A consumer toy brand needs a small remote-controlled quadcopter that also runs along the floor on wheels. Children from eight years up are to switch between flying and driving without changing any parts. The brand has it made under contract and sells it as a cheap impulse gift, so cost matters more than refinement. The contract maker is a toy moulding shop. Its presses fill no wall under 0.7 mm reliably, and its line is hand assembly with small presses and screwdrivers.

It is used indoors on hard floors and outdoors in calm, dry weather. Children will push it along by hand, land it badly and drop it. The battery is charged outside the toy on the brand's existing lead, which takes a keyed two-pin plug of 2.0 mm pitch. It is flown with the brand's existing 2.4 GHz handset. Service staff must be able to change a worn motor without soldering.

| Need | Target or limit |
|---|---|
| Volume | 200,000 a year |
| Footprint, propellers turning | at most 200 x 200 mm |
| Height on the floor | at most 60 mm |
| Flying mass | at most 75 g |
| Flight on one charge | 6 minutes |
| Electrical rating for the label | 3.7 V, 21 W at full throttle |
| Lift on a half-used battery | at least 1.25 times its own weight |
| Hand pressing on the top of the body while it rolls | 20 N, nothing but the wheels touching the floor |
| Fall onto a hard floor | 1 m, still flies and rolls |
| Radio reach | 50 m |
| Battery access | only with a tool; the fastener stays with the toy |

The designer's answer:

**What the brief asks of each corner**

The hand load is 20 N near the middle of the body. With a wheelbase of 94 mm, the rear wheels take slightly more than half, or 5.4 N each. In the air each rotor lifts a quarter of the craft. Mass drives current and flight time, so I judge every choice in grams first.

**Decisions**

1. **The propellers also drive it on the floor.** Two extra motors for the wheels would add 2 x 4.84 = 9.7 g before any gears. Instead the wheels run free. The rear rotors lift the tail by 5 to 10°, the leaning thrust pulls the craft along on its front wheels, and unequal thrust steers it. At 5° and a thrust of half the weight of 95 g, the pull is 0.47 N x sin 5° = 0.041 N. Pin friction takes about 0.47 N x 0.3 x 0.75 / 16.5 = 0.006 N. No part is changed for this; holding the tail's angle and steering must be proved on a prototype.

2. **85 mm propellers on a 94 mm square.** The discs stay 9 mm apart and sweep 94 + 85 = 179 mm each way. Propellers of 95 mm with the same gap would sweep 199 mm and use up the limit. Propellers of 65 mm need 85/65 = 1.31 times the ideal hover power. With the motors' 4.2 A counted in full at the cell, that becomes about 5.5 A, and six minutes would take 92% of a 600 mAh cell. Open propellers would be a risk to fingers and blades, so each turns in a guard ring of 90 x 8 x 0.7 mm, 1.8 mm clear of the tips. Three struts below the blades join the ring to a foot that caps the pod, and one screw holds it. At about 1.75 g each the rings add 7.0 g, and their screws 0.4 g, which takes the craft from 86 to about 93 g. The rings keep fingers out from the side only; from above and below the blades can still be reached. That stays open: the blades must pass the toy standard's tests, or the rings need grilles.

3. **Geared motors.** At 86 g, the weight without the rings, hover needs an estimated 2.0 mN·m at 8,100 rpm on each rotor. An 8 x 20 mm coreless motor (3.7 V, 45,000 rpm, 0.5 ohm) gives about 0.79 mN·m per ampere. Driving the propeller directly, it would draw 2.5 A and turn 0.5 x 2.5² = 3.1 W into heat. A 14-tooth pinion on a 42-tooth gear brings this down to 1.05 A and 0.55 W.
   - Rated torque at the rotor is 0.93 x 3 x 0.9 = 2.5 mN·m, which covers hover, also at 2.0 x 95/86 = 2.2 mN·m for the 95 g asked for below.
   - Full throttle needs 2.0 x (9,550/8,100)² = 2.8 mN·m, so it is for bursts.
   - The 2.5 A current limit allows 1.87 x 3 x 0.9 = 5.0 mN·m.

4. **A long, light rotor bearing.** A 1.47 mm stainless shaft runs in two sintered bronze bushes, 27.5 mm apart between centres, in one moulded column. At full throttle the tooth force loads the lower bush with about 0.53 N, or 0.53 / (1.47 x 2) = 0.18 MPa at 0.74 m/s. That is light duty for oil-soaked bronze. The gear is pressed on below and an acetal seat above. The propeller slips over two flats on the seat and one screw holds it.

5. **Motors held without glue.** Each can stands in an open cage whose three narrow ribs grip it by 0.08 mm. The ribs need only resist 1.87 / 4 = 0.47 N at the can's surface. The pod above holds the motor down. Air from the propeller enters the pod, passes the bare can and leaves through slots in the gear cover.

6. **Left and right arms as one moulding.** Each wheel runs 65 mm from the centreline. Two separate arms would each put 5.4 N x 43 mm = 230 N·mm into a thin socket in the hull. A bridge through the hull lets the two sides balance each other. It has two ribs and a web, and two 1.7 mm screws 28 mm apart hold it. When one wheel alone is hit, the nearer screw can see (65 + 14) / 28 = 2.8 times the wheel's load.

7. **The battery balances the long nose.** The nose reaches further from the rotors' centre than the tail, so the 14.5 g cell (7 x 25 x 42 mm) sits 14 mm behind it. From below, only a foam pad bears on the pouch; the door's ribs stay 0.9 mm below it to leave room for swelling. The door hooks in at the front and latches at the rear, and an M2 screw in a brass insert locks it. A clip on the screw's neck keeps it in the door.

8. **Plugs instead of solder at the motors.** One 30 x 44 x 0.8 mm board carries radio, sensors and motor switches. Each motor's leads run hidden through its hollow arm and under the bridge to a 3 A socket. The battery's socket hangs on a short lead, so it can be pulled apart outside the bay. The aerial is a 31 mm wire, a quarter wave at 2.4 GHz.

**Making 200,000 a year**

- Canopy, chassis, door, arm pairs, pods, gear covers, propellers, guard rings, wheels and switch cap: injection moulded PP, tough and light. The general wall is 0.7 mm, the least the presses fill. The arm decks' blind slots leave only 0.5 mm, so the decks must be thickened there. Draft is mostly 0.6 to 1°. Only the arm pair needs slides, for the wheels' stubs.
- Rotor gear and propeller seat: moulded acetal. Pinion: moulded PA6. Lenses: moulded PC.
- Wheel pins: headed from wire, knurled, hardened and nickel plated.
- Rotor shafts: cut from stainless wire, both ends knurled, the journal ground between them.
- Main board: etched four-layer FR4, with its components soldered on.
- Insulating sheet and foams: die cut.
- Bought: motors, bushes, cell, connectors, switch, lamps, screws, insert and clip.

**Assembly and service**

1. Press pinions on the motors and gears on the shafts.
2. Press the bushes into the columns, push in the motors and lay their leads.
3. Snap on each pod and drive its screw from below.
4. Push the shaft up, support the gear's hub and press on the seat. Then fit the gear cover.
5. Press each wheel's pin into its stub.
6. Set the door's insert in the chassis, screw on both arm pairs, then fit the insulating sheet and the board.
7. Stake the lenses and tail lamp into the canopy, glue in the headlamps, plug everything in and test it.
8. Screw on the canopy from below and the guard rings from above, then fit propellers, battery and door.

To change a motor, take off the propellers, guard rings, canopy, gear cover and pod, and free the arm pair. The pod's 4.7 mm hole passes over the 4 mm seat, so the rotor shaft stays in place.

**Check against the brief**

| Target | Verdict |
|---|---|
| 200,000 a year, cheap | Processes suit the volume; not costed: parts and labour must be priced before release |
| Footprint 200 x 200 mm | Met: 94 + 90 = 184 mm each way with the rings |
| Height 60 mm | Met: 50 mm |
| Mass 75 g | **Missed**: about 93 g, of which the guard rings and their screws take 7.4 g. Motors take 19.4 g and the cell 14.5 g; the 0.7 mm walls keep the rest heavy. I know no cheap cure and ask the brand: may it weigh 95 g, if the lift is proved at that weight? |
| 6 minutes | To be tested: at most 4.2 A x 95/86 x 0.1 h = 0.46 Ah of 0.6 Ah |
| 3.7 V, 21 W | **Missed** by the estimate: 4 x 1.43 A x 3.7 V = 21.2 W, plus 0.3 W for lamps and electronics, makes 21.5 W. I ask the brand whether the label may say 22 W |
| Lift 1.25 times weight | To be tested: an estimated 130 g, less 8% for wash on the body and about 1% on the rings' struts, gives 1.27 over the present 93 g, but 1.245 over 95 g, a shade short. The likely error of the estimate is larger than either margin. For 95 g the motors' leads must be thicker than AWG 28, to lose less voltage |
| 20 N by hand | To be tested: at an estimated 3.4 N/mm a wheel gives 5.4 / 3.4 = 1.6 mm, against 3.7 mm under the gear covers and the door's screw head. A flat hand meets the rings first, 5.5 mm above the canopy; they must bear it clear of the blades, or get stiffer struts |
| 1 m fall | **Missed**: an arm stores about 25² / (2 x 3.4) = 92 N·mm before its corners yield, and the whole craft brings 930 N·mm at 95 g. The arm pair needs stronger corners and screws, sized by drop trials; with the thicker decks and leads they may add 95 - 93 = 2 g, and whether that is enough is open. The guard rings must pass the same trials, as a knock between two struts can push a ring onto its blades; if one does, it needs a stiffer rim |
| Existing handset, 50 m reach | To be tested |
| Battery access | Met: locking screw, held captive by its clip |
| Motor change without soldering | Met: plugged leads |
| Existing charging lead | Pins, key and 2.0 mm pitch match; the brand must confirm that its lead fits BT2.0, with the same polarity |

The other weak spot is the press fits. Only knurls hold the propeller drives and the wheels on, so their bores need tight control in the mould. Their grip, and that of the motors' ribs, must also be tested after creep in warmth.

The model that follows doesn't have the stronger arms, their thicker decks or the thicker motor leads yet. I hold back its release until they are in, the craft has shown its lift at 95 g and the brand has agreed to that weight and to the 22 W label.

design.py (build123d, millimetres) builds the pieces and their assembly, and ends with product, the parts list, where each made piece names the folder of its shop programs. Its other words: bodies: what moves as one, the first standing still; joins: how the copies of a body hold; joints: a tree, each at 0 in the pose drawn; holds_by: the pair that keeps a setting, or hand, or load; stops: copies that meet at the end of a range; couples: gears, screws, belts and cables; rolls: how it runs on the floor; cables: drawn only; order: each copy with the way it comes from, and how far; show: about six seconds of the product at work; along: threaded on before the wire is fixed; yearly: how many are made in a year; spec: the ratings, loads, sizes and flows of such a product; drives: what moves each axis; balances: it walks, flies, swims or balances; tolerances: datums, sizes and fits that matter, by piece. Part 1 of 2:

FILE: design.py
"""Ground-air toy quadcopter car: four geared rotors, four free wheels. The nose points to -y."""

import functools
import math
from bisect import bisect
from itertools import accumulate

from build123d import *


# ---------------------------------------------------------------- layout
ROTOR_X, ROTOR_Y = 47, 47  # the rotors stand on a square
FRONT_BLADE, REAR_BLADE = 47, 60
AXLE_Y = -5.5  # each wheel runs ahead of its rotor
WALL = 0.7  # of the PP mouldings
FLAT, STOUT = 1.15, 1.4  # in walls: flats at the end of the melt's way; the sockets that the arms lean on
DRAFT, BORE_DRAFT = 1.0, 0.6
GAP = 0.15  # between mouldings that pass each other

# Thread-forming screws 1.4
SCREW_D, SCREW_L, SCREW_HEAD_D, SCREW_HEAD_H = 1.4, 4, 2.7, 1.16
PILOT, PILOT_DEEP, FREE_HOLE, BOSS_D = 1.1, 3.8, 1.6, 3.1
ARM_SCREW_D, ARM_SCREW_L, ARM_SCREW_HEAD_D, ARM_SCREW_HEAD_H, ARM_PILOT, ARM_PILOT_DEEP = 1.7, 6, 3.2, 1.41, 1.3, 5.2  # those of the arms are 1.7

# ---------------------------------------------------------------- body
SEAM_Z, BELLY_Z = 16, 5  # canopy meets chassis; flat underside
# y, half width at the seam, crown, fullness of the canopy's section, keel
HULL = [(-83, 15, 24, 2.8, 12.4), (-78, 15.5, 26.7, 2.8, 10.1), (-72, 16.3, 29.8, 2.8, 7.1), (-66, 17.4, 32.4, 2.8, 4.2), (-54, 20.8, 35.3, 2.7, 3),
        (-42, 24.8, 37.2, 2.7, 3), (-31, 28.4, 38.6, 3.1, 3), (-22, 29, 39, 3.2, 3), (-16, 27.8, 38.9, 2.9, 3), (-9, 25.2, 38.6, 2.5, 3),
        (0, 22.7, 38.4, 2.4, 3), (16, 20.3, 37, 2.35, 3), (36, 18.4, 35.2, 2.35, 3), (50, 17.2, 34.2, 2.35, 3.6), (64, 16.2, 33.5, 2.35, 8.5)]
KEEL_FULLNESS = 5
# The cheeks that carry the headlights lie below the bonnet: y, half width, crown, fullness
CHEEK = [(-85, 17.6, 20.6, 2), (-80, 18, 23.2, 2), (-72, 19, 27.6, 2), (-65, 20.4, 31, 2), (-51, 25.2, 34.7, 2), (-36, 31, 37.1, 2.05), (-19, 36.5, 38.4, 2.3)]
BONNET = [(0, -75.7), (5.3, -69.8), (15.6, -37.4), (23, -28.7), (40, -21), (40, -5)]  # right half of its edge at BONNET_Z
BONNET_Z, BONNET_BEVEL = 30, 22
# Behind the shoulders the flanks fall away from a crease: y, half width, crown, fullness
SCOOP = [(-23, 31, 41.5, 3.3), (-18, 29, 39, 2.95), (-13, 27.2, 37.8, 2.3), (-8, 25.6, 38.1, 2.2), (-2, 24.2, 39, 2.35), (2, 23.6, 39.6, 2.5)]
# The spine: y, half width, foot, top
SPINE = [(-71, 1.9, 26, 29.6), (-62, 3.7, 29.5, 35.2), (-54, 5.6, 31.5, 38.4), (-39, 7.6, 34, 42), (-19, 8.7, 35, 44.2), (-2, 8.8, 34.5, 44.5),
         (8, 8.6, 33.8, 43.4), (18, 7.2, 33, 41), (26, 5, 32.2, 38), (33, 2.4, 31.5, 34.2)]
SPINE_FULLNESS, COWL_STEP = 1.85, 0.5
COWL = [(0, -1.6), (4, 3.2), (11, 8.5), (11, 31.5)]  # the spine's raised rear end, with a chevron at its front
WING = [(8, -19), (10.6, -13), (13.6, -8.4), (18.9, -2.6), (8.8, 33), (3.7, 59), (0, 61.5)]  # raised plate on the back
WING_STEP = 0.7
NOSE = [(0, -82.2), (13.8, -73), (16.7, -67.6), (34, -52)]  # plan at the seam, right half
TAIL = [(34, 56), (9.2, 61), (8.6, 57.8), (3.9, 60), (0, 62.6)]
NOSE_RAKE, CHIN_RAKE, TAIL_RAKE, NOSE_R = 14, 40, 1.5, 5
# Fairings round the arms' roots, right side
REAR_FAIRING, REAR_FAIRING_Z, REAR_FAIRING_R = [(9, 37.2), (21.5, 37.2), (21.5, 56.8), (9, 58.6)], 22.4, 6.2
FRONT_FAIRING, FRONT_FAIRING_Z, FRONT_FAIRING_R = [(13, -67.6), (22.4, -58), (28.6, -37.9), (13, -34.4)], 23.7, 7.5
FRONT_SOCKET = [(13, -67.6), (21.5, -58.9), (21.5, -37), (13, -37)]
FRONT_FAIRING_NOSE, FAIRING_BEVEL, SOCKET_RAKE, SOCKET_Z = -66, 1.2, 10, 8.3
# Headlights, for 3 mm LEDs
WINDOW = [(9.5, -64.4), (10.3, -64.8), (13, -61.6), (19, -51.6), (22.4, -36.8), (21.5, -36.3), (15, -46.8)]
SILL, SILL_Z = [(14.6, -59), (19, -59), (26, -40), (21.7, -40), (19, -51.6)], 22.4  # thickens the strip below each headlight
LENS_SUNK, LENS_FLANGE, LENS_WALL, LENS_REAR, LENS_PLAY = 0.3, 0.8, 1.1, -35.9, 0.03
STAKES, STAKE_Z, STAKE_D, STAKE_HEAD_D, STAKE_HEAD_H, STAKE_TAB = [(10.6, -54.6), (16.6, -40.6)], 28.8, 1.4, 2.4, 0.75, 3.9  # heat stakes
HEADLAMP, TAIL_LAMP = (16, -49, 22.6), (0, 56.5, 28)  # undersides of their flanges
TAIL_WINDOW = [(-1.3, 56.4), (1.3, 56.4), (0, 58.4)]
LED_D, LED_FLANGE_D, LED_FLANGE_H, LED_H, LED_LEG, LED_PITCH = 3, 3.8, 1, 5.16, 4, 2.5
LAMP_SEAT = 3.1
# Canopy screws; their wells pass through the arms' bridges and locate them
WELLS, WELL_TOP, WELL_BORE, WELL_FLOOR = [(x, y) for y in (-ROTOR_Y, ROTOR_Y) for x in (-6.5, 6.5)], 24, 3.5, 1.0
WELL_D = WELL_BORE + 2 * WALL
BOSS_CORED = (34.8, 32.6)  # the canopy's front and rear bosses are hollow up to here, so that its face doesn't sink
GUIDES = [(29, -23), (19.7, 22)]  # ribs that locate the canopy: the hull's half width there, y

# Battery bay and door, for a 702540 pouch cell
CELL_W, CELL_L, CELL_T, CELL_Y, CELL_Z = 25, 42, 7, 14, 8.6
CELL_SWELL = 0.9  # free between the cell and the door's ribs: only the pad bears on it
BAY_X, BAY_FRONT, BAY_REAR, ROOF_STRIP = 13.2, -21, 35.5, 4.5
BAY_TOP, BAY_WALL = CELL_Z + CELL_T, 0.9
BAY_GAPS, BAY_SILL = [(-14.4, -9.6), (3.6, 30.5)], 7  # the side walls are cut down here, so that air reaches the cell
LEDGE_Z = BELLY_Z + 2.2 * WALL  # top of the floor over the door's rebate
DOOR_LAP, DOOR_TAB_X, DOOR_TAB_W, DOOR_SCREW_Y, DOOR_END, DOOR_END_X, DOOR_RIB = 1.2, 9, 4, 38.6, 41.2, 9.6, 0.75
DOOR_VENT_Y, DOOR_VENT_L, DOOR_VENT_W, DOOR_VENT_PITCH = -12.5, 9, 1.2, 3  # ahead of the cell, whose foil stays covered
DOOR_OPEN, DOOR_SWING_GAP = 18, 0.5  # degrees, at which the latches are out and the tabs come free; room for the front edge to swing
LATCH_X, LATCH_W, LATCH_T, LATCH_Y, LATCH_BARB, LATCH_SLOT = 6.3, 4.6, 1.2, 36.5, 0.85, 2.9  # two arms snap over the bay's roof
# The door's screw M2 runs in a brass insert; a clip DIN 6799 on its neck keeps it in the door
DOOR_SCREW_D, DOOR_SCREW_PITCH, DOOR_SCREW_L, DOOR_SCREW_HEAD_D, DOOR_SCREW_HEAD_H, DOOR_SCREW_FREE = 2, 0.4, 7, 3.5, 1.3, 2.2
NECK_D, NECK_L, CLIP_D, CLIP_T = 1.5, 4.2, 4, 0.4
INSERT_D, INSERT_L, INSERT_BOSS = 3, 3, 5.6
INSERT_TOP = BELLY_Z + DOOR_SCREW_L
PAD_W, PAD_L, PAD_T, PAD_R = 12, 16, 4, 2  # squeezed by 28% between cell and door, and drawn into both
# Main board
BOARD_X, BOARD_FRONT, BOARD_REAR, BOARD_T, BOARD_R, BOARD_Z = 15, -32, 12, 0.8, 2, 20.3
BOARD_SCREWS, BOARD_PEGS, BOARD_HOLE = [(-11.4, -17), (11.4, 1)], [(11.4, -17), (-11.4, 1)], 1.7
BOARD_TOP = BOARD_Z + BOARD_T
SHEET_X, SHEET_FRONT, SHEET_REAR, SHEET_T = 14.5, -2.5, 12.5, 0.125
BAROMETER, BAROMETER_H = (-5.5, 3), 0.95
FOAM_SIDE, FOAM_T, FOAM_R, COLLAR_HOLE = 5.6, 1.5, 1, 3.5  # open-cell foam keeps the rotors' wind off the barometer
AERIAL, AERIAL_HOLE, AERIAL_L = (5.5, 10), 0.7, 31  # a quarter wave at 2.4 GHz
MOTOR_SOCKETS = [(-11.8, -28.8), (11.8, -28.8), (-11.8, 8.8), (11.8, 8.8)]
FLAT_W, FLAT_BACK, FLAT_FRONT, FLAT_H, FLAT_PITCH = 4.2, 2, 2.5, 1.4, 1.2  # Pico-EZmate 1.2 mm, 3 A: pushed in from above, its leads leave at the front
LAMP_SOCKETS = [(-4.4, -30), (4.4, -30), (0, 9)]
SOCKET_W, SOCKET_T, SOCKET_H, SOCKET_PITCH, SOCKET_HOLE, PLUG_OUT = 4.25, 3.2, 4.2, 1.25, 0.5, 1.3  # 1.25 mm wire-to-board connector
# The battery's socket hangs on a lead of 30 mm, so that it lifts out of the bay; the lead is laced through the board before it is soldered
POWER_PADS, POWER_HOLE, LACE_X, LACE_HOLE, POWER_SOCKET_X = (0, -17), 1.2, -8.2, 1.4, 5.5
POWER_W, POWER_T, POWER_H, POWER_PITCH, POWER_OUT = 6.4, 3.8, 6, 2, 4  # BT2.0 connector
SWITCH_Y, SWITCH_L, SWITCH_W, SWITCH_H, SWITCH_PITCH, SWITCH_HOLE = -27.5, 8.5, 3.7, 3.5, 2.5, 0.9
LEVER_L, LEVER_X, LEVER_Y, SWITCH_TRAVEL = 5, 2, 1.5, 2
KNOB_X, KNOB_Y, KNOB_OUT, CAP_X, CAP_Y, CAP_T, KNOB_PLAY = 3, 2.4, 0.9, 12, 4.4, 0.8, 0.3

# ---------------------------------------------------------------- arm, right side, about its rotor's axis
ARM_Z, ARM_TOP, ARM_FRONT, ARM_R = 9.6, 22, -9.6, 7.5
ARM_ROOT, ARM_END = -25.3, 11
ARM_BACK = [(ARM_END, 2.5), (5, 6.8), (-14, 6.8), (ARM_ROOT, 9.5)]
ARM_EDGE = 1.2
TUBE_Y, TUBE_Z, TUBE_R = -2.6, 13.9, 7.4  # the round front, sunk below the deck
TUBE_PANEL = [(-24, -11), (8.5, -11), (8.5, -3.4), (-20.5, -3.4), (-22.6, -5.2)]
SLOT_X, SLOT_W, SLOT_FRONT, SLOT_PITCH, SLOT_DEEP = -15.8, 1.6, 1.5, 3.6, 0.2
END_CAP, END_CAP_STEP, STUB_D, STUB_END = 1.0, 0.7, 4.4, 13
# A left and a right arm are one moulding: a bridge of two ribs and a web carries their bending through the hull
BRIDGE_Y, BRIDGE_RIB, BRIDGE_TOP, BRIDGE_WEB_Z, BRIDGE_SCREW_X, BRIDGE_PAD = 4.9, 1.2, 20.8, 12.2, 14, 1.4
GUSSET_L = 6.5  # the bridge's ribs run on inside the arm, and turn there to its front and back
LEAD_NOTCH = (-1.8, 1.8, BRIDGE_WEB_Z - 0.2)  # in the root's wall, open below: the motor's leads are laid in
COVER_SCREWS = [(-18.4, -3.4), (9.5, -0.2)]
COVER_R, COVER_Z, COVER_LOBE = 9.6, 3.7, 3.5
COVER_CORNER = [(ARM_ROOT + 4.6, 8.4), (ARM_ROOT, -4.8)]  # cut back, so that the front covers drop past the hull
COVER_VENTS, COVER_VENT_W = [(-18.6, 3, 7), (-14.4, -1.2, 12)], 3  # x, y, length: the motor's cooling air leaves here
AIR_WINDOW = (-4, 1.2, 3.1, 6.4)  # lets it down from the pod
# Pod
POD_Z, POD_TOP, BARREL_R, MOTOR_BARREL_R, POD_EDGE = 23, 39.5, 8.55, 6.35, 0.5
CROWN_D, CROWN_H, CROWN_HOLE = 6.8, 2.8, 3.2
POD_SCREW, POD_LUG_D, POD_PEG_TOP = (9.3, 3.3), 5, 28.7
VENT_R, VENT_L, VENT_W, VENT_ANGLES = 5.6, 2.2, 1.0, (112, 134, 156, 204, 226, 248)
PANEL_ANGLE, PANEL_W, INNER_PANEL_W, PANEL_Z, PANEL_DEEP = -57, 5.4, 3.4, 33.8, 0.25  # a sunk panel under each of the two windows
TAB_W, TAB_SLOT, TAB_TOP, TAB_END, CATCH_Z, BARB, BARB_PLAY = 1.8, 1.1, 26.5, 16.2, 18.4, 0.75, 0.2

# ---------------------------------------------------------------- rotor drive
MODULE, PINION_TEETH, GEAR_TEETH, SHIFT, DEDENDUM = 0.3, 14, 42, 0.2, 1.45
PINION_THINNED, GEAR_THINNED = 0.03, 0.07
MESH_CLOSED = 0.05  # presses and bearing play only open the centres; at the worst they end 0.1 wide, with a contact ratio of 1.2
RATIO = GEAR_TEETH / PINION_TEETH
MOTOR_X = MESH_CLOSED - MODULE * (PINION_TEETH + GEAR_TEETH) / 2
MOTOR_D, MOTOR_L, MOTOR_SHAFT, MOTOR_OUT, MOTOR_NOSE, MOTOR_Z = 8, 20, 1, 5, 3, 11.2  # 820 coreless motor
# The motor stands in an open cage of three bars, each with a narrow rib that grips the can; the pod holds it down
CAGE_BORE, CAGE_BAR, CAGE_RIB, MOTOR_PRESS, PINION_PASS = 8.7, 3.2, 0.7, 0.08, 5.3
CAGE_BAND = (-0.05, 0.04)  # under and over, across the ribs: only their grip keeps the can from turning
LEAD_PASS = (-14, 1.9)  # the bore's mouth is widened to this x and half width, for the motor's plug and leads
PRESS, BUSH_PRESS, KNURL_GRIP = 0.1, 0.05, 0.1
SEAT_BAND = (-0.06, 0.01)  # under and over: the bores that grip the wheel's pin, the bushes and the motor's shaft are held on the tight side
PINION_L, PINION_BORE, MOTOR_KNURL = 2.8, 0.99, 1.08  # the knurl's ridges bite into the bore
GEAR_Z, GEAR_FACE, GEAR_WEB, GEAR_HUB_D, GEAR_HUB_Z, GEAR_HUB_TOP, GEAR_RIM_D, GEAR_HOLES, GEAR_HOLE_D = 6.4, 2, 0.8, 3.2, 5.1, 9.6, 10, 6, 1.8
GATE_DIMPLE_D, GATE_DIMPLE = 1.6, 0.2
BUSH_BORE, BUSH_D, BUSH_L, BUSH_PROUD = 1.5, 3, 2, 0.2
COLUMN_Z, COLUMN_TOP, COLUMN_D, COLUMN_BORE = 9.9, 39, 4.8, 2.7
SHAFT_D, SHAFT_WIRE, SHAFT_Z, SHAFT_END_D, SHAFT_END_L = 1.47, 1.6, 6.1, 1.3, 3.5
HUB_BORE, HUB_BORE_BAND = SHAFT_END_D - KNURL_GRIP, 0.05  # of gear and seat, plus or minus: only the knurls' grip drives the propeller and holds it on
# The propeller slips over the two flats of a seat, which stays on the shaft, and one screw holds it
SEAT_Z, SEAT_D, SEAT_TOP, SPIGOT_D, SPIGOT_FLATS, SPIGOT_PLAY = 39.4, 4, 47.1, 3.3, 2.8, 0.1
SHAFT_TOP = SEAT_Z + SHAFT_END_L
# Propeller
PROP_R, HUB_D, HUB_TOP, HUB_Z, HUB_POCKET, HUB_POCKET_Z = 42.5, 5.2, 50, 42.4, 3.4, 48
# Blade sections: radius; leading edge, middle and trailing edge (each across and up); thickness
BLADE = [(0, 3.2, 48.5, 0, 48.6, -3.7, 48.5, 1.3), (5, 3.1, 48.5, -1.6, 48, -7.2, 45, 1.15), (11, 3, 48.45, -3.2, 47.3, -9.3, 42.8, 1.0),
         (27, 2.75, 48.45, -2.4, 47.5, -7.5, 44.2, 0.88), (43, 2.5, 48.4, -1.6, 47.7, -5.7, 45.5, 0.82)]
# Along the chord, the thickness: a share of the section's, and so much more. The tail keeps the least wall of PP until it runs out to its edge
AEROFOIL = [(0, 0.3, 0), (0.05, 0.68, 0), (0.14, 0.92, 0), (0.3, 1, 0), (0.55, 0.6, 0.33), (0.78, 0.15, 0.68), (0.9, 0, 0.75), (1, 0, 0.3)]
BLADE_PLAN = [(0, 3.5), (0, -3.2), (4.2, -3.7), (10, -9.6), (PROP_R - 0.4, -6.1), (PROP_R, 2.8)]
BLADE_CORNER = 1.8
# Guard ring: its foot caps the pod's rotor barrel, open toward the motor, and one screw holds it
GUARD_R, GUARD_Z, GUARD_TOP, GUARD_SCREW, GUARD_BOSS_Z = 45, 42, 50, (5.2, 0), 36
GUARD_FOOT, GUARD_SKIRT_Z, GUARD_LIP_R, GUARD_OPEN = 1.0, 37, 7.3, -4.9
GUARD_STRUT, GUARD_STRUT_W, GUARD_STRUT_ANGLES = [(8.9, 37.7), (44.6, 42.1), (44.6, 44), (8.9, 41.1)], 0.8, (0, 115, -115)  # radius and height: it rises outward with the blades

# ---------------------------------------------------------------- wheel
WHEEL_D, WHEEL_W, TREAD_Z, RIM_WALL, WEB_Z = 33, 7, 4.8, 1.4, 2.7  # TREAD_Z and WEB_Z: from the hub's inner end
SPOKES, SPOKE_W, SPOKE_TOP, SPOKE_END, WHEEL_HUB_D, WHEEL_HUB_L = 5, 0.75, 6.6, 3.8, 3.8, 8.9
GATE_PAD_R, GATE_PAD_D, GATE_PAD_Z = 2.7, 1.6, 0.1  # a pad for the gate beside the hub, clear of the stub that the hub runs against
PIN_D, PIN_HEAD_D, PIN_HEAD_H, PIN_GRIP, WHEEL_PLAY = 1.5, 3, 0.7, 4.5, 0.2
AXLE_Z = WHEEL_D / 2
WHEEL_X = STUB_END + WHEEL_PLAY
PIN_FREE = WHEEL_HUB_L + 2 * WHEEL_PLAY

THIN_WIRE, POWER_WIRE = 0.6, 1.3  # AWG 28 and AWG 22
UP = (Align.CENTER, Align.CENTER, Align.MIN)


# ---------------------------------------------------------------- plain drafted solids
def lean(height, draft):
    return abs(height) * math.tan(math.radians(draft))


def both_sides(half):
    """A symmetric outline from its right half, which runs from front to rear."""
    return half + [(-x, y) for x, y in half[::-1] if x]


def inset(points, by):
    """An anticlockwise outline with its sides moved in, all alike or each by its own amount."""
    by = by if isinstance(by, list) else [by] * len(points)
    sides = [Vector(b[0] - a[0], b[1] - a[1]).normalized() for a, b in zip(points, points[1:] + points[:1])]
    moved = []
    for k, (x, y) in enumerate(points):
        a, b = sides[k - 1], sides[k]
        turn = a.X * b.Y - a.Y * b.X
        moved.append((x + (by[k - 1] * b.X - by[k] * a.X) / turn, y + (by[k - 1] * b.Y - by[k] * a.Y) / turn))
    return moved


def prism(points, z0, z1, draft=0, wall=0.0, at=None):
    """Narrows from z0 toward z1 by draft (one angle, or one a side); the outline holds at the height at."""
    drafts = draft if isinstance(draft, list) else [draft] * len(points)
    way, at = math.copysign(1, z1 - z0), z0 if at is None else at
    low, high = ([(x, y, z) for x, y in inset(points, [wall / math.cos(math.radians(d)) + way * (z - at) * math.tan(math.radians(d)) for d in drafts])] for z in (z0, z1))
    loops = [low, high] + [[low[k - 1], low[k], high[k], high[k - 1]] for k in range(len(points))]
    return Solid(Shell([Face(Wire.make_polygon(loop)) for loop in loops])).fix()


def block(x0, x1, y0, y1, z0, z1, draft=0):
    (x0, x1), (y0, y1) = sorted((x0, x1)), sorted((y0, y1))
    return prism([(x0, y0), (x1, y0), (x1, y1), (x0, y1)], z0, z1, draft)


def post(x, y, z0, z1, d, draft=BORE_DRAFT):
    """A boss or core pin, d across at z0, that narrows toward z1."""
    foot = Plane((x, y, z0), x_dir=(0, 1, 0), z_dir=(0, 0, z1 - z0))
    return Solid.make_cone(d / 2, d / 2 - lean(z1 - z0, draft), abs(z1 - z0), foot) if draft else Solid.make_cylinder(d / 2, abs(z1 - z0), foot)


def hole(x, y, z0, z1, d, lead=0.2):
    """A straight hole from z0 to z1, with a lead-in at z0."""
    return post(x, y, z0, z1, d, 0) + post(x, y, z0, z0 + math.copysign(lead, z1 - z0), d + 2 * lead, 45)


def pilot(x, y, z0, z1, d=PILOT):
    """A drafted core hole for a thread-forming screw; it is d across half way down."""
    return hole(x, y, z0, z0 + math.copysign(0.3, z1 - z0), d) + post(x, y, z0, z1, d + lean(z1 - z0, BORE_DRAFT))


def rail(x0, x1, front, top, r, bottom, wall=0.0):
    """A bar along x with a flat top, and a drafted front that rolls into it with the radius r."""
    slant = math.radians(DRAFT)
    with BuildPart() as bar:
        with BuildSketch(Plane.YZ.offset(x0)):
            with BuildLine():
                roll = CenterArc((front + r, top - r), r - wall, 90, 90 - DRAFT)
                Polyline(roll @ 1, ((roll @ 1).X - ((roll @ 1).Y - bottom) * math.tan(slant), bottom), (front + 40, bottom), (front + 40, top - wall), roll @ 0)
            make_face()
        extrude(amount=x1 - x0, dir=(1, 0, 0))
    return bar.part


def pair(shape):
    return [shape, shape.mirror(Plane.YZ)]


# ---------------------------------------------------------------- lofted solids
def eased(rows, count):
    """Rows at even steps of y, on curves that pass through the given ones and never overshoot them."""
    steps = [b[0] - a[0] for a, b in zip(rows, rows[1:])]
    rates = [[(v - u) / h for u, v in zip(a, b)] for a, b, h in zip(rows, rows[1:], steps)]
    slopes = [rates[0], *([2 * p * q / (p + q) if p * q > 0 else 0 for p, q in zip(a, b)] for a, b in zip(rates, rates[1:])), rates[-1]]
    out = []
    for i in range(count):
        y = rows[0][0] + i * sum(steps) / (count - 1)
        k = min(bisect([r[0] for r in rows], y), len(steps)) - 1
        t, h = (y - rows[k][0]) / steps[k], steps[k]
        out.append([(1 + 2 * t) * (1 - t) ** 2 * a + t * (1 - t) ** 2 * h * p + t * t * (3 - 2 * t) * b + t * t * (t - 1) * h * q
                    for a, b, p, q in zip(rows[k], rows[k + 1], slopes[k], slopes[k + 1])])
    return out


def arch(y, half, foot, crown, fullness):
    """A section across the body: 2 is half an ellipse, 5 nearly square. Its sides lean in from the foot."""
    high, slope = crown - foot, lean(crown - foot, 2 * DRAFT)
    turns = [k * math.pi / 400 for k in range(401)]
    rise = [math.sin(t) ** (2 / fullness) if 0 < k < 400 else 0 for k, t in enumerate(turns)]
    fine = [Vector((half - slope * r) * math.copysign(abs(math.cos(t)) ** (2 / fullness), math.cos(t)), y, foot + high * r) for t, r in zip(turns, rise)]
    run = [0, *accumulate((b - a).length for a, b in zip(fine, fine[1:]))]
    spots = [(bisect(run, s := run[-1] * k / 14) - 1, s) for k in range(1, 14)]
    points = [fine[0], *(fine[i] + (fine[i + 1] - fine[i]) * ((s - run[i]) / (run[i + 1] - run[i])) for i, s in spots), fine[-1]]
    ways = [Vector(-slope, 0, way * high).normalized() * (run[-1] / 14) for way in (1, -1)]
    return Wire([Edge.make_spline(points, ways, parameters=list(range(15)), scale=False), Edge.make_line(fine[-1], fine[0])])


def vault(rows, wall=0.0, count=30):
    """A smooth solid along y through rows of y, half width, foot, crown and fullness; with wall, what lies so far inside it."""
    rows, wires = eased(rows, count), []
    for k, (y, half, foot, crown, fullness) in enumerate(rows):
        a, b = rows[max(k - 1, 0)], rows[min(k + 1, count - 1)]
        steep = [math.hypot(1, (b[i] - a[i]) / (b[0] - a[0])) for i in (1, 3)]
        way = math.copysign(1, crown - foot)
        wires.append(arch(y, half - wall * steep[0], foot - way * max(wall, 0), crown - way * wall * steep[1], fullness))
    return Solid.make_loft(wires)


@functools.cache
def hull(wall):
    return vault([(y, half, SEAM_Z, crown, n) for y, half, crown, n, keel in HULL], wall)


@functools.cache
def cheek(wall):
    return vault([(y, half, SEAM_Z, crown, n) for y, half, crown, n in CHEEK], wall, 14)


def scoop(wall):
    return vault([(y, half, SEAM_Z, crown, n) for y, half, crown, n in SCOOP], wall, 12)


def spine(wall):
    return vault([(*row, SPINE_FULLNESS) for row in SPINE], wall, 22)


def ends(z0, z1, rake, wall):
    """The planes of the nose and the tail."""
    half = [rake] * (len(NOSE) - 1) + [0] + [TAIL_RAKE] * (len(TAIL) - 1)
    solid = prism(both_sides(NOSE + TAIL), z0, z1, half + half[::-1], wall, SEAM_Z)
    corners = [e for e in solid.edges() if abs((e @ 0).Z - (e @ 1).Z) > 1 and e.center().Y < -60 and abs(e.center().X) < NOSE[1][0]]
    return solid.fillet(NOSE_R - wall, corners)


# ---------------------------------------------------------------- canopy
@functools.cache
def canopy_skin(wall=0.0):
    """The canopy's outside as one solid; with wall, what lies so far inside it."""
    low = SEAM_Z - wall
    sink = wall / math.sin(math.radians(BONNET_BEVEL))
    bonnet = prism(both_sides(BONNET), 19 - sink, 41 - sink, BONNET_BEVEL, at=BONNET_Z - sink)
    cheeks = block(-33, 33, -84, -20, 20, 41 - sink - 0.01) - bonnet - cheek(wall)
    rear = rail(8, 30, REAR_FAIRING[0][1], REAR_FAIRING_Z, REAR_FAIRING_R, low, FLAT * wall) & prism(inset(REAR_FAIRING, [-1, 0, 0, 0]), low, 30, DRAFT, FLAT * wall, SEAM_Z)
    front = rail(12, 30, FRONT_FAIRING_NOSE, FRONT_FAIRING_Z, FRONT_FAIRING_R, low, FLAT * wall) & prism(FRONT_FAIRING, low, 30, [SOCKET_RAKE, DRAFT, DRAFT, 0], wall, SEAM_Z)
    front &= prism(inset(FRONT_FAIRING, [-9, 0, -9, -9]), low - 1, 25, [0, 45, 0, 0], wall, FRONT_FAIRING_Z - FAIRING_BEVEL)
    with BuildPart() as skin:
        add(hull(wall))
        add(cheeks, mode=Mode.SUBTRACT)
        add(block(-33, 33, SCOOP[0][0] + 1, SCOOP[-1][0] - 1, 20, 43) - scoop(wall), mode=Mode.SUBTRACT)
        add(hull(wall - WING_STEP) & prism(both_sides(WING), 26, 42, DRAFT, wall, 33))
        add(ends(low - 1, 42, NOSE_RAKE, wall), mode=Mode.INTERSECT)
        add(spine(wall))
        if not wall:
            add(spine(-COWL_STEP) & prism(both_sides(COWL), 30, 47, 2 * DRAFT, at=40))
        add(pair(rear) + pair(front))
    return skin.part


def arm_passes(z0):
    """The openings that the front arms and both bridges need in canopy and chassis, from z0 up."""
    back = [(ROTOR_X + x, y - ROTOR_Y + 2 * GAP) for x, y in ARM_BACK[-2:]]
    root, front = ROTOR_X + ARM_ROOT - GAP, ARM_FRONT - ROTOR_Y - GAP
    plan = [(root, front - GAP), (back[0][0], front - GAP), back[0], (root, back[1][1])]
    arm = prism(plan, z0, SEAM_Z + 1) if z0 < ARM_Z else prism(plan, z0, 30, DRAFT, at=SEAM_Z) & rail(root - 1, 40, front, ARM_TOP + GAP, ARM_R, ARM_Z)
    bridges = [block(root - 3, root + 1, y - BRIDGE_Y - GAP, y + BRIDGE_Y + GAP, max(z0, SOCKET_Z + STOUT * WALL), BRIDGE_TOP + GAP) for y in (-ROTOR_Y, ROTOR_Y)]
    return [half for cutter in [arm, *bridges] for half in pair(cutter)]


STAKE_SPOTS = [*[(side * x, y, STAKE_Z) for side in (-1, 1) for x, y in STAKES], (0, TAIL_LAMP[1] - (LED_FLANGE_D + STAKE_D + 0.1) / 2, TAIL_LAMP[2])]


@functools.cache
def canopy_shell():
    x, y, z = TAIL_LAMP
    with BuildPart() as room:
        add(canopy_skin(WALL))
        add([post(x, y, 38, WELL_TOP, BOSS_D + 0.4) for x, y in WELLS], mode=Mode.SUBTRACT)  # screw bosses
        add(post(x, y, 36, z + LED_FLANGE_H, LAMP_SEAT + 2 * WALL + 0.15), mode=Mode.SUBTRACT)  # tail lamp's socket
        add([post(x, y, 38, z, STAKE_D + 2 * lean(38 - z, BORE_DRAFT)) for x, y, z in STAKE_SPOTS], mode=Mode.SUBTRACT)  # pins for lenses and tail lamp
        add(pair(prism(SILL, 36, SILL_Z, BORE_DRAFT)), mode=Mode.SUBTRACT)
    with BuildPart() as canopy:
        add(canopy_skin())
        add(room.part, mode=Mode.SUBTRACT)
        add(arm_passes(SEAM_Z - 1), mode=Mode.SUBTRACT)
        add(pair(prism(WINDOW, 25, 40)), mode=Mode.SUBTRACT)
        add([hole(x, y, WELL_TOP, WELL_TOP + PILOT_DEEP, PILOT) + post(x, y, WELL_TOP + PILOT_DEEP, BOSS_CORED[y > 0], PILOT) for x, y in WELLS], mode=Mode.SUBTRACT)
        add(hole(x, y, z + LED_FLANGE_H, z + LED_H + GAP, LAMP_SEAT, GAP), mode=Mode.SUBTRACT)
        add(prism(TAIL_WINDOW, z + LED_H - 0.5, 40), mode=Mode.SUBTRACT)
    return canopy.part


def staked_canopy(d):
    """With the pins' ends d across: as moulded, or melted down to heads of the same volume."""
    with BuildPart() as canopy:
        add(canopy_shell())
        add([post(x, y, z, z - STAKE_HEAD_H * (STAKE_HEAD_D / d) ** 2, d, 0) for x, y, z in STAKE_SPOTS])
    return canopy.part


def make_canopy():
    return staked_canopy(STAKE_HEAD_D)


@functools.cache
def make_right_lens():
    x, y, z = HEADLAMP
    seat = WALL + LENS_PLAY
    with BuildPart() as lens:
        add(cheek(seat) & prism(inset(WINDOW, [-LENS_FLANGE] + 3 * [GAP] + 3 * [-LENS_FLANGE]), 22, 40))  # flange on the inner side and at the tips
        add(block(0, 30, -70, LENS_REAR, 20, 40), mode=Mode.INTERSECT)
        add(cheek(LENS_SUNK) & prism(inset(WINDOW, GAP), 22, 40))
        add(cheek(seat + LENS_WALL), mode=Mode.SUBTRACT)
        add(cheek(seat + LENS_WALL / 2) & post(x, y, 36, z + LED_FLANGE_H, LAMP_SEAT + 2 * LENS_WALL + 0.15))  # lamp's socket
        add([cheek(seat) & post(*spot, 36, STAKE_Z, STAKE_TAB) for spot in STAKES])  # tabs for the stakes
        add([post(*spot, STAKE_Z, 36, STAKE_D + 0.2, 0) for spot in STAKES], mode=Mode.SUBTRACT)
        add(hole(x, y, z + LED_FLANGE_H, z + LED_H + GAP, LAMP_SEAT, GAP), mode=Mode.SUBTRACT)
    return lens.part


def make_left_lens():
    return mirrored(make_right_lens())


# ---------------------------------------------------------------- chassis
@functools.cache
def chassis_skin(wall=0.0):
    top = SEAM_Z + wall
    with BuildPart() as skin:
        add(vault([(y, half, SEAM_Z, keel, KEEL_FULLNESS) for y, half, crown, n, keel in HULL], wall))
        add(ends(top + 1, BELLY_Z + FLAT * wall, CHIN_RAKE, wall), mode=Mode.INTERSECT)
        add(pair(prism(REAR_FAIRING, top, SOCKET_Z + STOUT * wall, DRAFT, STOUT * wall, SEAM_Z)))
        add(pair(prism(FRONT_SOCKET, top, SOCKET_Z + STOUT * wall, [SOCKET_RAKE, DRAFT, DRAFT, 0], STOUT * wall, SEAM_Z)))
    return skin.part


def door_plan(more=0.0):
    side = BAY_X + DOOR_LAP
    return inset(both_sides([(side, BAY_FRONT + GAP), (side, BAY_REAR + DOOR_LAP), (DOOR_END_X, DOOR_END)]), -more)


def bay(wall=0.0):
    """The battery's room; with wall, its walls and roof too."""
    return prism([(-BAY_X, BAY_FRONT), (BAY_X, BAY_FRONT), (BAY_X, BAY_REAR), (-BAY_X, BAY_REAR)], BELLY_Z + (WALL if wall else -1), BAY_TOP + wall, DRAFT, -wall, BELLY_Z)


def bay_gaps():
    return [block(-BAY_X - 2 * WALL, BAY_X + 2 * WALL, *gap, BAY_TOP + 2, BAY_SILL, DRAFT) for gap in BAY_GAPS]


CORNERS = [(side, end) for end in (-1, 1) for side in (-1, 1)]  # front left, front right, rear left, rear right
ARM_SCREWS = [(side * BRIDGE_SCREW_X, end * ROTOR_Y) for side, end in CORNERS]


@functools.cache
def make_chassis():
    floor, roof = BELLY_Z + WALL, BAY_TOP + BAY_WALL
    with BuildPart() as room:
        add(chassis_skin(WALL))
        add([rib for x, y in GUIDES for rib in pair(block(x - 3.4, x + 2, y - 0.65, y + 0.65, BELLY_Z, SEAM_Z + 1, BORE_DRAFT))], mode=Mode.SUBTRACT)
        add(prism(door_plan(GAP + WALL), BELLY_Z, LEDGE_Z), mode=Mode.SUBTRACT)
        add([post(x, y, BELLY_Z, BRIDGE_WEB_Z, ARM_SCREW_HEAD_D + 0.5) for x, y in ARM_SCREWS], mode=Mode.SUBTRACT)  # posts under the bridges
    with BuildPart() as chassis:
        add(chassis_skin())
        add(room.part, mode=Mode.SUBTRACT)
        add(arm_passes(ARM_Z - WALL - GAP), mode=Mode.SUBTRACT)
        add([rib for x, y in GUIDES for rib in pair(block(x - 3.2, x - WALL - GAP, y - 0.5, y + 0.5, SEAM_Z, SEAM_Z + 1.6, [0, 12, 0, 0]))])
        # battery bay, with a window in its roof and two stops for the cell
        add([bay(BAY_WALL), post(0, DOOR_SCREW_Y, floor, INSERT_TOP, INSERT_BOSS)])
        add(bay() - pair(block(BAY_X - 2.8, BAY_X + 1, CELL_Y - CELL_L / 2 - 1.6, CELL_Y - CELL_L / 2 - 0.5, BAY_TOP, CELL_Z + 2.6, BORE_DRAFT)), mode=Mode.SUBTRACT)
        add(block(ROOF_STRIP - BAY_X, BAY_X - ROOF_STRIP, BAY_FRONT, BAY_REAR - ROOF_STRIP, BAY_TOP - 1, roof + 1), mode=Mode.SUBTRACT)
        add(bay_gaps(), mode=Mode.SUBTRACT)
        add(prism(door_plan(GAP), BELLY_Z - 1, floor), mode=Mode.SUBTRACT)
        add([bay_mouth(), *latch_slots()], mode=Mode.SUBTRACT)
        # the door's screw: room for its clip, and the insert, which is set from inside against a shoulder
        add([post(0, DOOR_SCREW_Y, BELLY_Z, floor + CLIP_T, CLIP_D + 0.4, 0), hole(0, DOOR_SCREW_Y, floor + CLIP_T, INSERT_TOP, DOOR_SCREW_FREE),
             hole(0, DOOR_SCREW_Y, INSERT_TOP, INSERT_TOP - INSERT_L, INSERT_D)], mode=Mode.SUBTRACT)
        # board posts: two with screws, two with pegs
        add([post(x, y, roof, BOARD_Z, BOSS_D + 0.1) for x, y in BOARD_SCREWS + BOARD_PEGS])
        add([post(x, y, BOARD_Z, BOARD_TOP + 0.6, BOARD_HOLE - 0.2, 3) for x, y in BOARD_PEGS])
        add([pilot(x, y, BOARD_Z, BOARD_Z - PILOT_DEEP) for x, y in BOARD_SCREWS], mode=Mode.SUBTRACT)
        add([pilot(x, y, BRIDGE_WEB_Z, BRIDGE_WEB_Z - ARM_PILOT_DEEP, ARM_PILOT) for x, y in ARM_SCREWS], mode=Mode.SUBTRACT)
        # wells for the canopy's screws
        add([post(x, y, BELLY_Z + WALL / 2, WELL_TOP, WELL_D) for x, y in WELLS])
        add([post(x, y, BELLY_Z - 1, WELL_TOP - WELL_FLOOR, WELL_BORE) for x, y in WELLS], mode=Mode.SUBTRACT)
        with Locations(*[(x, y, WELL_TOP) for x, y in WELLS]):
            Hole(FREE_HOLE / 2, 2 * WELL_FLOOR)
        # slot for the switch's knob
        with Locations((0, SWITCH_Y, BELLY_Z)):
            Box(KNOB_X + SWITCH_TRAVEL + 2 * KNOB_PLAY, KNOB_Y + 2 * KNOB_PLAY, 4 * WALL, mode=Mode.SUBTRACT)
    return chassis.part


def bay_mouth():
    """The bay's front wall is cut down to a ledge, which the door's tabs hook over."""
    half = BAY_X + 2 * WALL
    return block(-half, half, BAY_FRONT - BAY_WALL - 0.3, BAY_FRONT + 0.6, BAY_TOP + 2, LEDGE_Z, BORE_DRAFT)


def latch_slots():
    """Where the door's latches pass the floor, behind the bay."""
    return pair(block(LATCH_X - LATCH_W / 2 - 0.3, LATCH_X + LATCH_W / 2 + 0.3, LATCH_Y - GAP, LATCH_Y + LATCH_SLOT, BELLY_Z, LEDGE_Z + GAP))


def latch_windows(rear, top):
    """The door is open under each latch's barb, from its front to so far behind the latch's face."""
    return pair(prism([(LATCH_X + x, LATCH_Y + y) for x, y in ((-LATCH_W / 2, -LATCH_BARB - 0.5), (LATCH_W / 2, -LATCH_BARB - 0.5), (LATCH_W / 2, rear), (-LATCH_W / 2, rear))],
                      BELLY_Z - 1, top, BORE_DRAFT, at=BELLY_Z + WALL))


@functools.cache
def make_battery_door():
    """It hooks in at the front and swings up; two latches hold it, and the screw locks it."""
    top, ledge, catch = BELLY_Z + WALL, LEDGE_Z + GAP, BAY_TOP + BAY_WALL
    with BuildPart() as door:
        with BuildSketch(Plane.XY.offset(BELLY_Z)) as plan:
            Polygon(*door_plan(), align=None)
            with Locations((0, BAY_FRONT)):
                Rectangle(4 * BAY_X, 2 * DOOR_SWING_GAP, mode=Mode.SUBTRACT)
            fillet(plan.vertices(), 1)
            with Locations((0, DOOR_SCREW_Y)):
                Circle(DOOR_SCREW_FREE / 2, mode=Mode.SUBTRACT)
            with Locations((0, DOOR_VENT_Y)):
                with GridLocations(DOOR_VENT_PITCH, 0, 7, 1):
                    SlotOverall(DOOR_VENT_L, DOOR_VENT_W, rotation=90, mode=Mode.SUBTRACT)
        extrude(amount=WALL)
        add(latch_windows(0.1, top + 0.1), mode=Mode.SUBTRACT)
        # each latch has a lead-in of 30 degrees, and lets go over a ramp of 50 when the undone screw is pulled
        with BuildSketch(Plane.YZ, mode=Mode.PRIVATE) as side:
            with Locations((LATCH_Y, 0)):
                Polygon((0.1, top), (0.1 + LATCH_T, top), (LATCH_T - 0.4, catch + 2.3), (0.1, catch + 2.3), (-LATCH_BARB, catch + 0.7), (-LATCH_BARB, catch + 0.45), (0, catch - 0.3), align=None)
        add(pair(extrude(side.sketch, BAY_X, both=True, mode=Mode.PRIVATE) & block(LATCH_X - LATCH_W / 2, LATCH_X + LATCH_W / 2, 0, 2 * DOOR_END, top, catch + 3, BORE_DRAFT)))
        for x in (-DOOR_TAB_X, DOOR_TAB_X):  # tabs that hook over the floor
            with BuildSketch(Plane.YZ.offset(x)):
                with Locations((BAY_FRONT + GAP, 0)):
                    Polygon((0, top), (1.3, top), (1.3, ledge + WALL), (-1.4, ledge + WALL), (-1.4, ledge + 0.25), (-1, ledge), (0, ledge), align=None)
            extrude(amount=DOOR_TAB_W / 2, both=True)
        # ribs along the edges and across the rear keep the door flat
        side, rear, rib = BAY_X - 0.2, BAY_REAR - 0.8, CELL_Z - CELL_SWELL
        add(pair(block(side - DOOR_RIB, side, BAY_FRONT + 1.5, rear, top, rib)) + [block(-side, side, rear - DOOR_RIB, rear, top, rib - 0.6)])
    return door.part


def make_switch_cap():
    floor, top = BELLY_Z + FLAT * WALL + KNOB_PLAY, BOARD_Z - SWITCH_H - KNOB_PLAY - GAP
    with BuildPart() as cap:
        with Locations((0, 0, floor)):
            Box(CAP_X, CAP_Y, CAP_T, align=UP)
        with Locations((0, 0, BELLY_Z - KNOB_OUT)):
            Box(KNOB_X, KNOB_Y, floor - BELLY_Z + KNOB_OUT, align=UP)
        chamfer(cap.edges().group_by(Axis.Z)[0], 0.3)
        add(block(-LEVER_X / 2 - 0.95, LEVER_X / 2 + 0.95, -LEVER_Y / 2 - 0.95, LEVER_Y / 2 + 0.95, floor + CAP_T, top, BORE_DRAFT))
        with Locations((0, 0, BOARD_Z - SWITCH_H - LEVER_L - KNOB_PLAY)):  # grips the switch's lever; the belly keeps it from coming off
            Box(LEVER_X - PRESS, LEVER_Y - PRESS, LEVER_L, align=UP, mode=Mode.SUBTRACT)
    return cap.part


# ---------------------------------------------------------------- arm, pod and gear cover
def barrels(z0, z1, wall=0.0):
    """The pod's two barrels, round the rotor's shaft and round the motor."""
    grow = 2 * lean(POD_Z - z0, 0.9) * math.copysign(1, POD_Z - z0) - 2 * wall
    return [post(x, 0, z0, z1, 2 * r + grow, 0.9) for x, r in ((0, BARREL_R), (MOTOR_X, MOTOR_BARREL_R))]


ARM_PLAN = [(ARM_ROOT, ARM_FRONT - 1), (ARM_END, ARM_FRONT - 1)] + ARM_BACK


@functools.cache
def arm_skin(wall=0.0):
    low, (x, y) = ARM_Z - wall, POD_SCREW
    tube = Solid.make_cylinder(TUBE_R - wall, 50, Plane((-30, TUBE_Y, TUBE_Z), x_dir=(0, 0, -1), z_dir=(1, 0, 0)))
    with BuildPart() as skin:
        add(prism(ARM_PLAN, low, ARM_TOP - wall, BORE_DRAFT, wall, ARM_TOP))
        fillet([e for e in skin.edges().group_by(Axis.Z)[-1] if e.center().Y > 0], ARM_EDGE - wall)
        add(rail(ARM_ROOT - 1, ARM_END + 1, ARM_FRONT, ARM_TOP, ARM_R, low, wall), mode=Mode.INTERSECT)
        add(prism(TUBE_PANEL, ARM_TOP + 1, 15, [0, 20, 20, 20, 20], -wall, ARM_TOP) - tube, mode=Mode.SUBTRACT)
        add(rail(ARM_END - 2, ARM_END + 2, ARM_FRONT + END_CAP_STEP, ARM_TOP - END_CAP_STEP, ARM_R - END_CAP_STEP, low, wall)
            & prism([(ARM_END - 4, -11), (ARM_END + END_CAP, -11), (ARM_END + END_CAP, 0.4), (ARM_END - 4, 0.4)], low, POD_Z, BORE_DRAFT, STOUT * wall, ARM_Z))
        add(barrels(low, POD_Z - wall, wall))
        add(post(x, y, low, POD_Z - wall, POD_LUG_D + 0.3 - 2 * wall))
        if wall:
            add(prism([(6, 1), (x, y - 1.6), (x - 1, y + 1.3), (5, 4)], low, POD_Z - wall, BORE_DRAFT))
    return skin.part


def tab_notch():
    return block(MOTOR_X - TAB_W / 2 - TAB_SLOT, MOTOR_X + TAB_W / 2 + TAB_SLOT, -MOTOR_BARREL_R - 0.2, -CAGE_BORE / 2 - WALL, TAB_END, POD_Z + 1, BORE_DRAFT)


def cage_bars(width, z0, z1, inner=0, draft=BORE_DRAFT):
    """Three bars round the motor, from the radius inner outward; the first faces the rotor's column."""
    return [Pos(MOTOR_X, 0, 0) * Rot(0, 0, angle) * block(inner, CAGE_BORE / 2 + 2 * WALL, -width / 2, width / 2, z0, z1, draft) for angle in (0, 120, 240)]


def cage_bore(bottom):
    return post(MOTOR_X, 0, POD_Z, bottom, CAGE_BORE)

@functools.cache
def right_arm():
    deck, seat, rib, floor = POD_Z - WALL, BUSH_L - BUSH_PROUD, BRIDGE_Y - BRIDGE_RIB, MOTOR_Z - WALL
    sleeve = post(MOTOR_X, 0, POD_Z, floor, CAGE_BORE + 2 * WALL + 0.1)
    with BuildPart() as room:  # all that hangs inside
        add(arm_skin(WALL))
        add([post(0, 0, POD_Z, COLUMN_Z, COLUMN_D), cage_bore(floor), *[sleeve & bar for bar in cage_bars(CAGE_BAR, POD_Z, floor)]], mode=Mode.SUBTRACT)
        add(block(MOTOR_X, 0, -0.5, 0.5, POD_Z, MOTOR_Z, BORE_DRAFT), mode=Mode.SUBTRACT)
        add([post(x, y, POD_Z, ARM_Z, BOSS_D + 0.2) for x, y in COVER_SCREWS], mode=Mode.SUBTRACT)
        add(block(STUB_END - PIN_GRIP - 1, ARM_END + END_CAP, AXLE_Y - PIN_D, AXLE_Y + PIN_D, POD_Z, AXLE_Z - PIN_D, BORE_DRAFT), mode=Mode.SUBTRACT)
        for side in (-1, 1):
            add(block(ARM_ROOT, ARM_ROOT + GUSSET_L, side * (rib - 0.1), side * BRIDGE_Y, POD_Z, ARM_Z, BORE_DRAFT), mode=Mode.SUBTRACT)
            add(block(ARM_ROOT + GUSSET_L - 1, ARM_ROOT + GUSSET_L, side * (rib + 0.4), side * 11, POD_Z, ARM_Z, BORE_DRAFT), mode=Mode.SUBTRACT)
        add(block(MOTOR_X - TAB_W, MOTOR_X + TAB_W, -9, -MOTOR_BARREL_R + 0.5, POD_Z, CATCH_Z, BORE_DRAFT), mode=Mode.SUBTRACT)  # catch for the pod's tab
    with BuildPart() as bore:
        add([cage_bore(MOTOR_Z), post(MOTOR_X, 0, MOTOR_Z, ARM_Z, PINION_PASS, 0)])
        for bar in cage_bars(CAGE_RIB, MOTOR_Z, deck, 3):  # the ribs, each with a lead-in
            add(bar - hole(MOTOR_X, 0, deck, MOTOR_Z, MOTOR_D - MOTOR_PRESS, 0.3), mode=Mode.SUBTRACT)
    with BuildPart() as arm:
        add(arm_skin())
        add(post(0, 0, ARM_Z, ARM_Z + WALL, 2 * COVER_R - 0.2, DRAFT))  # closes the gear cover
        add(room.part, mode=Mode.SUBTRACT)
        # stub for the wheel's pin
        with BuildSketch(Plane.YZ.offset(ARM_END + END_CAP / 2)):
            with Locations((AXLE_Y, AXLE_Z)):
                Circle(STUB_D / 2)
        extrude(amount=STUB_END - ARM_END - END_CAP / 2, taper=DRAFT)
        add(Plane.YZ * hole(AXLE_Y, AXLE_Z, STUB_END, STUB_END - PIN_GRIP, PIN_D - KNURL_GRIP), mode=Mode.SUBTRACT)
        # column with two bush seats, the motor's bore, and the lip that centres the pod
        add(post(0, 0, POD_Z, COLUMN_TOP, COLUMN_D))
        add((post(0, 0, POD_Z, POD_Z + 1.2, 2 * (BARREL_R - WALL - 0.1), 4) - post(0, 0, POD_Z, POD_Z + 2, 2 * (BARREL_R - 2 * WALL - 0.1), 0)) & block(2, 9, -9, 9, POD_Z, POD_Z + 2))
        add([post(0, 0, z, POD_Z - WALL / 2, COLUMN_BORE) for z in (COLUMN_Z, COLUMN_TOP)], mode=Mode.SUBTRACT)
        add([hole(0, 0, COLUMN_Z, COLUMN_Z + seat, BUSH_D - BUSH_PRESS, 0.1), hole(0, 0, COLUMN_TOP, COLUMN_TOP - seat, BUSH_D - BUSH_PRESS, 0.1)], mode=Mode.SUBTRACT)
        add([bore.part, block(LEAD_PASS[0], MOTOR_X, -LEAD_PASS[1], LEAD_PASS[1], ARM_TOP - 1, POD_Z + 0.5)], mode=Mode.SUBTRACT)
        add([block(*AIR_WINDOW, deck - 0.1, POD_Z + 0.5), tab_notch(), post(*POD_SCREW, deck - 1, POD_Z + 1, FREE_HOLE, 0)], mode=Mode.SUBTRACT)
        add([hole(x, y, ARM_Z, ARM_Z + PILOT_DEEP, PILOT) for x, y in COVER_SCREWS], mode=Mode.SUBTRACT)
        add(block(ARM_ROOT - 1, ARM_ROOT + 1, *LEAD_NOTCH[:2], ARM_Z - 1, LEAD_NOTCH[2], BORE_DRAFT), mode=Mode.SUBTRACT)
        # one open slot and two blind ones in the deck
        add(block(SLOT_X - SLOT_W / 2, SLOT_X + SLOT_W / 2, SLOT_FRONT, 5.8, ARM_TOP - 1.5, POD_Z), mode=Mode.SUBTRACT)
        with Locations(*[(SLOT_X - k * SLOT_PITCH, SLOT_FRONT + 5 + k / 2, ARM_TOP - SLOT_DEEP) for k in (1, 2)]):
            Box(SLOT_W + 0.3, 10, 1, align=UP, mode=Mode.SUBTRACT)
    return arm.part


@functools.cache
def make_arm_pair():
    """Its origin lies midway between the two rotors."""
    reach, rib, web = ROTOR_X + ARM_ROOT + WALL / 2, BRIDGE_Y - BRIDGE_RIB, BRIDGE_WEB_Z + WALL
    with BuildPart() as bridge:
        add(block(-reach, reach, -BRIDGE_Y, BRIDGE_Y, ARM_Z, BRIDGE_TOP, BORE_DRAFT))
        add(block(-ROTOR_X, ROTOR_X, -rib - 0.05, rib + 0.05, ARM_Z - 1, BRIDGE_WEB_Z, BORE_DRAFT), mode=Mode.SUBTRACT)
        add(block(-ROTOR_X, ROTOR_X, -rib - 0.15, rib + 0.15, POD_Z, web, BORE_DRAFT), mode=Mode.SUBTRACT)
        add(pair(block(BRIDGE_SCREW_X - 2, BRIDGE_SCREW_X + 2, -rib - 0.5, rib + 0.5, web, BRIDGE_WEB_Z + BRIDGE_PAD)))
        with Locations(*[(x, 0, BRIDGE_WEB_Z) for x in (-BRIDGE_SCREW_X, BRIDGE_SCREW_X)]):
            Hole(ARM_SCREW_D / 2 + 0.1, 2 * BRIDGE_PAD)
        add([block(-2.8, 2.8, -2.8, 2.8, BRIDGE_WEB_Z, web), *[hole(x, 0, BRIDGE_WEB_Z, web, WELL_D) for x, y in WELLS[:2]]], mode=Mode.SUBTRACT)
    with BuildPart() as arms:
        add(pair(Pos(ROTOR_X, 0, 0) * right_arm()))
        add(bridge.part)
    return arms.part


@functools.cache
def pod_skin(wall=0.0):
    with BuildPart() as skin:
        for barrel in barrels(POD_Z - wall, POD_TOP - FLAT * wall, wall):
            add(barrel if wall else barrel.fillet(POD_EDGE, barrel.edges().sort_by(Axis.Z)[-1:]))
        add(post(MOTOR_X, 0, POD_TOP - 1.2, POD_TOP + CROWN_H - FLAT * wall, CROWN_D + 0.1 - 2 * wall, DRAFT))
        if not wall:
            fillet(skin.edges().sort_by(Axis.Z)[-1], POD_EDGE)
    return skin.part


def tab_slots():
    return [block(MOTOR_X + side * TAB_W / 2, MOTOR_X + side * (TAB_W / 2 + TAB_SLOT), -7, -4, POD_Z - 1, TAB_TOP) for side in (-1, 1)]


@functools.cache
def make_right_pod():
    roof, (x, y) = POD_TOP - FLAT * WALL, POD_SCREW
    peg, panels = Rot(0, 0, math.degrees(math.atan2(y, x))), [(Rot(0, 0, PANEL_ANGLE), PANEL_W / 2), (Pos(MOTOR_X, 0, 0) * Rot(0, 0, 180), INNER_PANEL_W / 2)]
    with BuildPart() as room:
        add(pod_skin(WALL))
        ribs = [block(MOTOR_X - 0.45, MOTOR_X + 0.45, side * (MOTOR_D / 2 - 0.8), side * 7, POD_TOP, MOTOR_Z + MOTOR_L, BORE_DRAFT) for side in (-1, 1)]
        add(ribs, mode=Mode.SUBTRACT)  # they hold the motor down
        add(post(*GUARD_SCREW, POD_TOP, GUARD_BOSS_Z, BOSS_D + 0.1), mode=Mode.SUBTRACT)  # boss for the guard ring's screw
        for (panel, half), barrel in zip(panels, barrels(POD_Z - 1, POD_TOP + 1, WALL + PANEL_DEEP)):
            add(panel * block(4, 10, -half - 0.6, half + 0.6, POD_TOP, PANEL_Z - 0.6, BORE_DRAFT) - barrel, mode=Mode.SUBTRACT)
    with BuildPart() as pod:
        add(pod_skin())
        add([post(x, y, POD_Z, POD_PEG_TOP, BOSS_D + 0.05), peg * block(BARREL_R - 0.5, math.hypot(x, y), -1, 1, POD_Z, POD_PEG_TOP, BORE_DRAFT)])
        add(room.part, mode=Mode.SUBTRACT)
        add(hole(x, y, POD_Z, POD_Z + PILOT_DEEP, PILOT), mode=Mode.SUBTRACT)
        add(hole(*GUARD_SCREW, POD_TOP, POD_TOP - PILOT_DEEP, PILOT), mode=Mode.SUBTRACT)
        for (panel, half), barrel in zip(panels, barrels(POD_Z, POD_TOP + 2, PANEL_DEEP)):
            add(panel * block(4, 10, -half, half, POD_TOP + 1, PANEL_Z, BORE_DRAFT) - barrel, mode=Mode.SUBTRACT)
        # openings in the top: the column's hole with four notches, six vents, two windows and the crown's hole
        with BuildSketch(Plane.XY.offset(roof - 0.05)):
            Circle(COLUMN_D / 2 - 0.05)
            with PolarLocations(COLUMN_D / 2, 4, 45):
                Rectangle(1.6, 1.2)
            for angle in VENT_ANGLES:
                with PolarLocations(VENT_R - (0.9 if abs(angle - 180) < 30 else 0), 1, angle):
                    Rectangle(VENT_L - (0.8 if abs(angle - 180) < 30 else 0), VENT_W)
            with PolarLocations(BARREL_R - 2.1, 1, PANEL_ANGLE):
                Rectangle(1.2, 3)
            with Locations((MOTOR_X - 4.25, 0)):
                Rectangle(1.3, 2.2)
        extrude(amount=FLAT * WALL + 0.1, mode=Mode.SUBTRACT)
        with Locations((MOTOR_X, 0, POD_TOP + CROWN_H)):
            Hole(CROWN_HOLE / 2, 2 * WALL)
        # snap tab between two slots
        add(tab_slots(), mode=Mode.SUBTRACT)
        add((barrels(TAB_END, POD_Z)[1] - barrels(TAB_END, POD_Z, WALL)[1]) & block(MOTOR_X - TAB_W / 2, MOTOR_X + TAB_W / 2, -9, 0, TAB_END, POD_Z))
        with BuildSketch(Plane.YZ.offset(MOTOR_X)):
            with Locations((-MOTOR_BARREL_R - 0.2, 0)):
                Polygon((0.4, CATCH_Z - BARB_PLAY), (-BARB, CATCH_Z - BARB_PLAY), (-BARB, CATCH_Z - BARB_PLAY - 0.45), (0.05, TAB_END), (0.4, TAB_END), align=None)
        extrude(amount=TAB_W / 2, both=True)
    return pod.part


def gear_pan(wall=0.0):
    x, y = COVER_SCREWS[1]
    top, bottom = ARM_Z + wall, COVER_Z + wall
    with BuildPart() as pan:
        for centre, r in ((0, COVER_R), (MOTOR_X, COVER_LOBE)):
            drum = post(centre, 0, top, bottom, 2 * (r - wall), DRAFT)
            add(drum.fillet(0.3 if wall else 0.6, drum.edges().sort_by(Axis.Z)[:1]))
        add(post(x, y, COVER_Z - 1, top + 1, SCREW_HEAD_D + 0.45 + 2 * wall), mode=Mode.SUBTRACT)  # room for a screw's head
    return pan.part


@functools.cache
def make_right_gear_cover():
    with BuildPart() as cover:
        with BuildSketch(Plane.XY.offset(ARM_Z - WALL)):  # the plate closes the arm from below
            Polygon((ARM_ROOT, ARM_FRONT - 0.1), (ARM_END + END_CAP, ARM_FRONT - 0.1), (ARM_END + END_CAP, POD_SCREW[1]), *ARM_BACK[1:3], *COVER_CORNER, align=None)
            with Locations(POD_SCREW):
                Circle(POD_LUG_D / 2 + 0.15)
            for x, y, length in COVER_VENTS:
                with Locations((x, y)):
                    SlotOverall(length, COVER_VENT_W, rotation=90, mode=Mode.SUBTRACT)
        extrude(amount=WALL)
        add(gear_pan())
        add(gear_pan(WALL), mode=Mode.SUBTRACT)
        with Locations(*[(x, y, ARM_Z) for x, y in COVER_SCREWS]):
            Hole(FREE_HOLE / 2, 1.5 * WALL)
        with Locations((-15, ARM_FRONT + WALL + 0.5, ARM_Z), (-11, ARM_BACK[1][1] - WALL - 0.45, ARM_Z)):  # lips inside the arm's walls
            Box(5, WALL, 1, align=UP)
    return cover.part


def mirrored(right):
    with BuildPart() as left:
        add(mirror(right, Plane.YZ, mode=Mode.PRIVATE))
    return left.part


def make_left_pod():
    return mirrored(make_right_pod())


def make_left_gear_cover():
    return mirrored(make_right_gear_cover())
